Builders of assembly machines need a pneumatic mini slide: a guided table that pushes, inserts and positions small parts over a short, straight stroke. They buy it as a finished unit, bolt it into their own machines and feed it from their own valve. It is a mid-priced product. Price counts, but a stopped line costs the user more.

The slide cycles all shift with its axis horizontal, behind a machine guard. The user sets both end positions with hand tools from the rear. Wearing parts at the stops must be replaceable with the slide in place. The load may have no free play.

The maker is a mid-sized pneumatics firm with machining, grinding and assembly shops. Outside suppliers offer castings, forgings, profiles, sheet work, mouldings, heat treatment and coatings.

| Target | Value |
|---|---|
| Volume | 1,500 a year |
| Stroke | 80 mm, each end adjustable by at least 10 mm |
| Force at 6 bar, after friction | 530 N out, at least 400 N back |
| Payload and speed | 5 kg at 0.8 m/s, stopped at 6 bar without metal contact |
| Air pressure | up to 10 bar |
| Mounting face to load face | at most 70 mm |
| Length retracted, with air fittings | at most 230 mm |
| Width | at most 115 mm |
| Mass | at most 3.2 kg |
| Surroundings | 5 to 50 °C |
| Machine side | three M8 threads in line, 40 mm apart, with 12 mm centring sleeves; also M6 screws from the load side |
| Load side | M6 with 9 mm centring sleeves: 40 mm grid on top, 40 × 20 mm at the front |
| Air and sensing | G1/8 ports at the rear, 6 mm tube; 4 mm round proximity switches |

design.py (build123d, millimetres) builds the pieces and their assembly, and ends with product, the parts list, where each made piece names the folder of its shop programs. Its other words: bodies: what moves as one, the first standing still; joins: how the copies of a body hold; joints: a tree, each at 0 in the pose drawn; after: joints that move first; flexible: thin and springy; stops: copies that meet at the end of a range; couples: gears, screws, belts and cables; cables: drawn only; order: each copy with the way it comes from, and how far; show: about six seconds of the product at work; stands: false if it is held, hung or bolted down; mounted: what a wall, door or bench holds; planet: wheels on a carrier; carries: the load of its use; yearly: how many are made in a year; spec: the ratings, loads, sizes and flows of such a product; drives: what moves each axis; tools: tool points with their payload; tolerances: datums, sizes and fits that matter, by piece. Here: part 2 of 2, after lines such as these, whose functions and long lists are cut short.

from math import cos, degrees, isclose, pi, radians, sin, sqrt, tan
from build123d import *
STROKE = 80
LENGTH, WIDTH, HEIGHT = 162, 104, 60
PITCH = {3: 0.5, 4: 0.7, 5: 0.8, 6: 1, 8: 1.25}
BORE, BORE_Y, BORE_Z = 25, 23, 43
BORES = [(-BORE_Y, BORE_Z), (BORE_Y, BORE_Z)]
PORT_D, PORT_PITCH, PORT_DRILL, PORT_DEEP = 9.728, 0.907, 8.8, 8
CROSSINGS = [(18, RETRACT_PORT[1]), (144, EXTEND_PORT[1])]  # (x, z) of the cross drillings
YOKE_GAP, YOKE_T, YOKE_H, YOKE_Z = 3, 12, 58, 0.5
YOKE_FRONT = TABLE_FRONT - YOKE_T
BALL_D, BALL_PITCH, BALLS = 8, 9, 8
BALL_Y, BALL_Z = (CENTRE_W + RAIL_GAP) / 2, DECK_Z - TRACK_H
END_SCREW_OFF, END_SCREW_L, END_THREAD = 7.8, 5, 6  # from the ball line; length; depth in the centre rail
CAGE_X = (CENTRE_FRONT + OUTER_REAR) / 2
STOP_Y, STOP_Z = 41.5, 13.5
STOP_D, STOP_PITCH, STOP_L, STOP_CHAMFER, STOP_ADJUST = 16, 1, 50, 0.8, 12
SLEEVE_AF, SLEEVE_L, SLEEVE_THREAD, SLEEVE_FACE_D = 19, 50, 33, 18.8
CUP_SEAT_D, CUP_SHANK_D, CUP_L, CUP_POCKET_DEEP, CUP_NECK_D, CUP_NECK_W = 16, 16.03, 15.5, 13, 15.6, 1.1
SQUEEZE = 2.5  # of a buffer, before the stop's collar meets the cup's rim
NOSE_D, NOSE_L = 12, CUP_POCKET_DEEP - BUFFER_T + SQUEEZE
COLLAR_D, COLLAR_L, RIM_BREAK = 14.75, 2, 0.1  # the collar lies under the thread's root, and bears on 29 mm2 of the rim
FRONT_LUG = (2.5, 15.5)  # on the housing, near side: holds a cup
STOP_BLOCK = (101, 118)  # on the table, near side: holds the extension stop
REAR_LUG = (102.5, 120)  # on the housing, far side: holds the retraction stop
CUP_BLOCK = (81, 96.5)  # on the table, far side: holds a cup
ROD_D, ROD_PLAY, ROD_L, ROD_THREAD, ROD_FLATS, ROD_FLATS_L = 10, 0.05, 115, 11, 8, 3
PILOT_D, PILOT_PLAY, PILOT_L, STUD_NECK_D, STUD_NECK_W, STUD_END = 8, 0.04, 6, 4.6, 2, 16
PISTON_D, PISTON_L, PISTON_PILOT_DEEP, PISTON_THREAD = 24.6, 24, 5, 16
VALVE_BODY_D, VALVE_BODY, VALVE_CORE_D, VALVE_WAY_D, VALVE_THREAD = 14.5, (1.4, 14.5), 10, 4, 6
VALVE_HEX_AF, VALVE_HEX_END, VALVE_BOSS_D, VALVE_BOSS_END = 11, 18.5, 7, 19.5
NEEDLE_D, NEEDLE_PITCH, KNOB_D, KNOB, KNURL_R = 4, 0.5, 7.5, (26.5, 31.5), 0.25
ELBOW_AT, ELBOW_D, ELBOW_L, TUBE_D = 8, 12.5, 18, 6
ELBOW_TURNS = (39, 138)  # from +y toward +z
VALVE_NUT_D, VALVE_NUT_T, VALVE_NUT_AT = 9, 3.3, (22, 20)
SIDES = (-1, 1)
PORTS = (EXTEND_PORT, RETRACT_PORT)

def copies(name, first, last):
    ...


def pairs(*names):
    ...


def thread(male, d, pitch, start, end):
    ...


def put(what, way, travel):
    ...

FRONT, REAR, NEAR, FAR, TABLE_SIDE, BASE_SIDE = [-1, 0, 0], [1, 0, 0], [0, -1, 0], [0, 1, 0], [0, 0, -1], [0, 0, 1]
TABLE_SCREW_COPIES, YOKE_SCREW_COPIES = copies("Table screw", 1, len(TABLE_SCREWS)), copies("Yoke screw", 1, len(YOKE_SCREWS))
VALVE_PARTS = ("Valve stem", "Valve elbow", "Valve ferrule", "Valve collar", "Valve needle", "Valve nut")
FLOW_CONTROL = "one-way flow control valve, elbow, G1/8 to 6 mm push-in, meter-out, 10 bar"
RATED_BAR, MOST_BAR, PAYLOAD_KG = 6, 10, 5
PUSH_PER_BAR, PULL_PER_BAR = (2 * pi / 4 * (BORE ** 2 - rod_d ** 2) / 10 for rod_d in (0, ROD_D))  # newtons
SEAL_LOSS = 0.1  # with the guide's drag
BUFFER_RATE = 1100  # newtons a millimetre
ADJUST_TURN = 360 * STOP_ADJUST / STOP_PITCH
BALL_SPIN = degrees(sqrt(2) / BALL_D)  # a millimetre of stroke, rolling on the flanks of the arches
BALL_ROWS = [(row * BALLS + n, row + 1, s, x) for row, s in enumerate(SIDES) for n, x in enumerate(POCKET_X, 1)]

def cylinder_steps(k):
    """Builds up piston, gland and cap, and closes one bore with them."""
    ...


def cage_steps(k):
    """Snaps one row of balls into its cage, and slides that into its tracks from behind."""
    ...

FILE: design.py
def valve_steps(k):
    """Screws one flow control in, with the O-ring in its flange."""
    return [{"group": f"valve {k}", "steps": [{"put": [f"{part}-{k}" for part in VALVE_PARTS]}, put(f"Port seal-{k}", FRONT, 10)]},
            put(f"@valve {k}", REAR, 40)]


def air_way(k, chamber_x, bore):
    """From the mouth of flow control k into one chamber."""
    (y, z), turn = PORTS[k], radians(ELBOW_TURNS[k])
    mouth = [LENGTH + ELBOW_AT, y + ELBOW_L * cos(turn), z + ELBOW_L * sin(turn)]
    return {"of": "air", "bar": MOST_BAR, "in": mouth, "out": [chamber_x, bore[0], bore[1] + (BORE + ROD_D) / 4], "bore": 3}


product = {
    "name": "Twin-piston pneumatic mini slide, 25 mm bore, 80 mm stroke",
    "yearly": 1500,
    "pieces": {
        "Housing": {"folder": "housing", "material": "aluminium 6063-T6", "finish": "anodised aluminium",
                    "threads": [thread(False, STOP_D, STOP_PITCH, *[[x, STOP_Y, STOP_Z] for x in REAR_LUG])]},
        "Table": {"folder": "table", "material": "aluminium 6063-T6", "finish": "anodised aluminium",
                  "threads": [thread(False, STOP_D, STOP_PITCH, *[[x, -STOP_Y, STOP_Z] for x in STOP_BLOCK])]},
        "Yoke": {"folder": "yoke", "material": "aluminium 6061-T6", "finish": "#a9aaa6 anodised aluminium"},
        "Centre rail": {"folder": "centre_rail", "material": "bearing steel 100Cr6", "finish": "steel"},
        "Outer rail": {"folder": "outer_rail", "material": "bearing steel 100Cr6", "finish": "steel"},
        "Cage": {"folder": "cage", "material": "acetal (POM)", "finish": "white plastic"},
        "End piece": {"folder": "end_piece", "material": "stainless steel 304", "finish": "stainless steel"},
        "Rod": {"folder": "rod", "material": "stainless steel 303", "finish": "stainless steel",
                "threads": [thread(True, 6, PITCH[6], [0, 0, ROD_L + PILOT_L + STUD_NECK_W], [0, 0, ROD_L + STUD_END])]},
        "Piston": {"folder": "piston", "material": "aluminium 6061-T6", "finish": "aluminium",
                   "threads": [thread(False, 6, PITCH[6], [0, 0, PISTON_PILOT_DEEP], [0, 0, PISTON_THREAD])]},
        "Magnet washer": {"folder": "magnet_washer", "material": "aluminium 5052-H32", "finish": "aluminium"},
        "Gland": {"folder": "gland", "material": "aluminium 6061-T6", "finish": "anodised aluminium"},
        "Rear cap": {"folder": "rear_cap", "material": "aluminium 6061-T6", "finish": "anodised aluminium"},
        "Stop screw": {"folder": "stop_screw", "material": "steel C45", "finish": "zinc steel",
                       "threads": [thread(True, STOP_D, STOP_PITCH, [0, 0, NOSE_L + COLLAR_L], [0, 0, STOP_L])]},
        "Lock sleeve": {"folder": "lock_sleeve", "material": "free-cutting steel 11SMnPb30", "finish": "zinc steel",
                        "threads": [thread(False, STOP_D, STOP_PITCH, [0, 0, 0], [0, 0, SLEEVE_THREAD])]},
        "Stop cup": {"folder": "stop_cup", "material": "stainless steel 420", "finish": "stainless steel"},
        "Buffer": {"folder": "buffer", "material": "TPU", "finish": "#4a4044 plastic"},
        "Ball": {"bought": "BALL 8"},
        "Passage plug": {"bought": "BALL 6"},
        "Dowel": {"bought": "ISO2338 4x12"},
        "End screw": {"bought": f"ISO7380 M3x{END_SCREW_L}"},
        "Rail screw": {"bought": "ISO4762 M5x16"},
        "Table screw": {"bought": "ISO4762 M4x16"},
        "Preload screw": {"bought": "ISO4026 M4x5", "finish": "zinc steel"},
        "Yoke screw": {"bought": "ISO4762 M5x16"},
        "Rod screw": {"bought": "ISO4762 M6x16"},
        "Rod washer": {"bought": "ISO7089 M6"},
        "Rod ring": {"bought": "large washer ISO 7093, 6.4 x 18 x 1.6", "material": "steel", "finish": "zinc steel", "grams": 2.8},
        "O-ring": {"bought": "ORING 23.5x2", "material": "rubber NBR"},
        "Circlip": {"bought": "internal circlip DIN 472 30 x 1.2", "material": "spring steel", "finish": "blackened steel", "grams": 2.1, "flexible": True},
        "Magnet": {"bought": "bonded NdFeB ring magnet 23 x 14 x 4", "material": "NdFeB", "finish": "dark grey plastic", "grams": 6.3},
        "Wear band": {"bought": "split piston guide ring 25 x 22 x 4", "material": "acetal (POM)", "finish": "white plastic", "grams": 0.6, "flexible": True},
        "Piston seal": {"bought": "double-acting pneumatic piston seal 25 x 18 x 2.3, HNBR", "material": "rubber NBR", "finish": "black rubber",
                        "grams": 0.7},  # hydrogenated nitrile
        "Rod seal": {"bought": "pneumatic rod seal with wiper 10 x 16 x 5.7, polyurethane", "material": "TPU", "finish": "#1f7a68 plastic", "grams": 0.6},
        "Rod bush": {"bought": "wrapped bush ISO 3547, 10 x 12 x 15, PTFE lined", "material": "phosphor bronze", "finish": "bronze",
                     "grams": 4},  # a bronze back with a PTFE lining
        "Port seal": {"bought": "ORING 10x1", "material": "rubber NBR"},
        "Valve stem": {"bought": FLOW_CONTROL, "material": "brass", "finish": "nickel", "grams": 11,
                       "threads": [thread(True, PORT_D, PORT_PITCH, [0, 0, 0], [0, 0, -VALVE_THREAD]),
                                   thread(False, NEEDLE_D, NEEDLE_PITCH, [0, 0, VALVE_BOSS_END], [0, 0, VALVE_BODY[1] - 1])]},
        "Valve elbow": {"bought": FLOW_CONTROL, "material": "PBT-GF30", "finish": "black plastic", "grams": 3},
        "Valve ferrule": {"bought": FLOW_CONTROL, "material": "brass", "finish": "nickel", "grams": 0.9},
        "Valve collar": {"bought": FLOW_CONTROL, "material": "acetal (POM)", "finish": "#4585d8 plastic", "grams": 0.3},
        "Valve needle": {"bought": FLOW_CONTROL, "material": "brass", "finish": "nickel", "grams": 3,
                         "threads": [thread(True, NEEDLE_D, NEEDLE_PITCH, [0, 0, KNOB[0]], [0, 0, VALVE_BODY[1]])]},
        "Valve nut": {"bought": FLOW_CONTROL, "material": "brass", "finish": "nickel", "grams": 1.1,
                      "threads": [thread(False, NEEDLE_D, NEEDLE_PITCH, [0, 0, 0], [0, 0, VALVE_NUT_T])]},
    },
    # The flow controls' elbows swivel and their needles turn; they stand as set, on the housing
    "bodies": {
        "housing": ["Housing-1"],
        "table": ["Table-1", "Yoke-1", "Stop cup-2", "Buffer-2", *TABLE_SCREW_COPIES, *copies("Preload screw", 1, 5),
                  *YOKE_SCREW_COPIES, *copies("Dowel", 3, 4), *copies("End piece", 3, 4), *copies("End screw", 3, 4),
                  *pairs("Outer rail", "Rod screw", "Rod washer", "Rod ring", "Rod", "Magnet washer", "Magnet", "Piston", "Wear band", "Piston seal")],
        **{f"cage {k}": [f"Cage-{k}"] for k in (1, 2)},
        **{f"ball {n}": [f"Ball-{n}"] for n, _, _, _ in BALL_ROWS},
        "extension stop": ["Stop screw-1"], "extension lock": ["Lock sleeve-1"],
        "retraction stop": ["Stop screw-2"], "retraction lock": ["Lock sleeve-2"],
    },
    # All screws but the stops go in with threadlocker, and the plugs with anaerobic sealant; neither is listed
    "joins": [
        *[[plug, "Housing-1", "press"] for plug in copies("Passage plug", 1, 3)],
        *[[f"Dowel-{k}", "Housing-1", "press"] for k in (1, 2)],
        *[[f"Dowel-{k}", "Table-1", "press"] for k in (3, 4)],
        ["Stop cup-1", "Housing-1", "press"], ["Stop cup-2", "Table-1", "press"],
        *[[f"Buffer-{k}", f"Stop cup-{k}", "snap"] for k in (1, 2)],
        *[[f"Rod bush-{k}", f"Gland-{k}", "press"] for k in (1, 2)],
        *[[f"Wear band-{k}", f"Piston-{k}", "snap"] for k in (1, 2)],
        *[[f"Valve ferrule-{k}", f"Valve elbow-{k}", "press"] for k in (1, 2)],
        *[[f"Valve collar-{k}", f"Valve ferrule-{k}", "snap"] for k in (1, 2)],
        *[[clip, "Housing-1", "snap"] for clip in copies("Circlip", 1, 4)],
    ],
    "joints": [
        {"name": "stroke", "type": "slide", "on": "housing", "moves": "table", "at": [CAGE_X, 0, BALL_Z], "axis": FRONT, "range": [0, STROKE]},
        *[{"name": f"cage {k}", "type": "slide", "on": "housing", "moves": f"cage {k}", "at": [CAGE_X, s * BALL_Y, BALL_Z], "axis": FRONT,
           "range": [0, STROKE / 2]} for k, s in enumerate(SIDES, 1)],
        *[{"name": f"ball {n}", "type": "hinge", "on": f"cage {k}", "moves": f"ball {n}", "at": [CAGE_X + x, s * BALL_Y, BALL_Z], "axis": [0, 0, s]}
          for n, k, s, x in BALL_ROWS],
        # Ranges of adjustment; turned further back, stops and sleeves come off their threads
        {"name": "extension stop", "type": "screw", "on": "table", "moves": "extension stop", "at": [STOP_BLOCK[1], -STOP_Y, STOP_Z], "axis": FRONT,
         "pitch": STOP_PITCH, "range": [0, ADJUST_TURN], "after": {"extension lock": ADJUST_TURN}},
        {"name": "extension lock", "type": "screw", "on": "extension stop", "moves": "extension lock", "at": [STOP_BLOCK[1], -STOP_Y, STOP_Z], "axis": REAR,
         "pitch": STOP_PITCH, "range": [0, ADJUST_TURN]},
        {"name": "retraction stop", "type": "screw", "on": "housing", "moves": "retraction stop", "at": [REAR_LUG[1], STOP_Y, STOP_Z], "axis": FRONT,
         "pitch": STOP_PITCH, "range": [0, ADJUST_TURN], "after": {"stroke": STOP_ADJUST, "retraction lock": ADJUST_TURN}},
        {"name": "retraction lock", "type": "screw", "on": "retraction stop", "moves": "retraction lock", "at": [REAR_LUG[1], STOP_Y, STOP_Z], "axis": REAR,
         "pitch": STOP_PITCH, "range": [0, ADJUST_TURN]},
    ],
    # The stroke is counted from buffer to buffer; each gives 0.5 mm more at 6 bar and 2.5 mm at most
    "stops": [{"joint": "stroke", "at": 0, "between": ["Buffer-2", "Stop screw-2"]},
              {"joint": "stroke", "at": STROKE, "between": ["Stop screw-1", "Buffer-1"]}],
    # The balls roll between the rails, so the cages go half as far as the table. The preload screws push the near
    # outer rail onto both rows before its own screws are tightened; that setting has no joint
    "couples": [
        *[{"follows": f"cage {k}", "drive": "stroke", "ratio": 0.5, "between": [f"Ball-{k * BALLS}", "Centre rail-1"], "friction": True, "planet": True}
          for k in (1, 2)],
        *[{"follows": f"ball {n}", "drive": "stroke", "ratio": BALL_SPIN, "between": [f"Ball-{n}", f"Outer rail-{k}"], "friction": True, "planet": True}
          for n, k, _, _ in BALL_ROWS],
    ],
    # Two pistons give 589 N out and 495 N back at 6 bar, 982 and 825 N at 10 bar; one piston and the lesser force are named
    "drives": [{"joint": "stroke", "by": ["Housing-1", "Piston-1"], "rated": round(RATED_BAR * PULL_PER_BAR),
                "peak": round(MOST_BAR * PULL_PER_BAR), "speed": 800, "brake": False}],
    # 5 kg at 800 mm/s bring 2.0 J, and 6 bar, less friction, adds 1.3 J over the squeeze: a buffer's 3.4 J stops both before metal meets.
    # For the buffers' full life, and above 6 bar, throttle the arrival to 0.5 J: 400 mm/s with 5 kg, 800 mm/s with 0.3 kg.
    "tools": [{"on": "Yoke-1", "at": [YOKE_FRONT, 0, YOKE_Z + YOKE_H / 2], "payload_kg": PAYLOAD_KG}],
    # Supply: air at 1 to 10 bar from the machine's 5/2 valve, behind its dump valve; about 1 litre of free air a cycle.
    # Middle port: rear cross drilling, both rear chambers, table out. Corner port: channel, front cross drilling, table back.
    # The slide has no electric part: the piston magnets work the switches that its user slides into the C-slots.
    "cables": [],
    # The piston seals pass groove and cross drilling untouched, and close on the ramp behind them; the rod seals pass the flats likewise.
    # The table comes down on 1 mm shims with its rails screwed in, the near one slack. The loaded cages slide in,
    # the shims come out, the play is set, and the near rail is tightened. Grease holds the rod rings until the yoke is on.
    # The rod screws are drawn up retracted, so that the rods align, and tightened extended, with a thin 8 mm spanner on the flats.
    "order": [
        {"put": ["Housing-1"]},
        put(pairs("Passage plug"), FAR, 10), put("Passage plug-3", FRONT, 10),
        *cylinder_steps(1), *cylinder_steps(2),
        put("Stop cup-1", REAR, LENGTH), put("Buffer-1", REAR, LENGTH),
        put(pairs("Dowel"), TABLE_SIDE, 30), put("Centre rail-1", TABLE_SIDE, 30), put(copies("Rail screw", 1, 4), TABLE_SIDE, 35),
        put(pairs("End piece"), FRONT, 10), put(pairs("End screw"), FRONT, 15),
        {"group": "table", "steps": [
            {"put": ["Table-1"]}, put("Stop cup-2", REAR, 80), put("Buffer-2", REAR, 80), put(copies("Dowel", 3, 4), FRONT, 10),
            put(pairs("Outer rail"), BASE_SIDE, 15), put(TABLE_SCREW_COPIES, TABLE_SIDE, 25)]},
        put("@table", TABLE_SIDE, 30), *cage_steps(2), *cage_steps(1),
        put(copies("End piece", 3, 4), REAR, 10), put(copies("End screw", 3, 4), REAR, 15), put(copies("Preload screw", 1, 5), NEAR, 30),
        put(pairs("Rod ring"), FRONT, 15), put("Yoke-1", FRONT, 15), put(YOKE_SCREW_COPIES, FRONT, 25),
        put(pairs("Rod washer"), FRONT, 15), put(pairs("Rod screw"), FRONT, 25),
        put(pairs("Stop screw"), REAR, 70), put(pairs("Lock sleeve"), REAR, 50),
        *valve_steps(1), *valve_steps(2),
    ],
    "show": [{"move": {"stroke": STROKE}, "seconds": 2}, {"move": {"stroke": 0}, "seconds": 2},
             {"move": {"stroke": STROKE}, "seconds": 1}, {"move": {"stroke": 0}, "seconds": 1}],
    "carries": [{"on": ["Table-1"], "newtons": round(PAYLOAD_KG * 9.81)}],
    # Bolted by its base into a machine, whose guard keeps hands from the yoke and the stops
    "stands": False,
    "mounted": ["Housing-1"],
    # The stop cups stay tight in their aluminium seats up to 60 C
    "tolerances": {
        "Housing": {"features": [{"at": [sum(FRONT_LUG) / 2, -STOP_Y, STOP_Z], "size": "H6"}]},
        "Table": {"features": [{"at": [sum(CUP_BLOCK) / 2, STOP_Y, STOP_Z], "size": "H6"}]},
        "Stop cup": {"features": [{"at": [CUP_SHANK_D / 2, 0, CUP_L / 2], "size": "h5"}]},
    },
    "spec": {
        "size": [LENGTH + KNOB[1] - YOKE_FRONT, WIDTH, None],
        "grams": 2700,
        "mates": [["Housing-1", "G1/8"], ["Housing-1", "M8"], ["Table-1", "M6"], ["Yoke-1", "M6"]],
        "work": [{"drive": "stroke", "by": "fluid", "out": "stroke", "travel": STROKE,
                  "newtons": round((1 - SEAL_LOSS) * RATED_BAR * PUSH_PER_BAR), "rated": round(RATED_BAR * PUSH_PER_BAR)}],
        "loads": [{"in": "Housing-1", "bar": MOST_BAR}, {"joint": "stroke", "newtons": round(MOST_BAR * PUSH_PER_BAR)},
                  {"on": "Stop cup-1", "newtons": round(BUFFER_RATE * SQUEEZE), "way": FRONT}],
        "flows": [air_way(k, x, bore) for k, x in enumerate((CROSSINGS[1][0], LENGTH / 2)) for bore in BORES],
    },
}
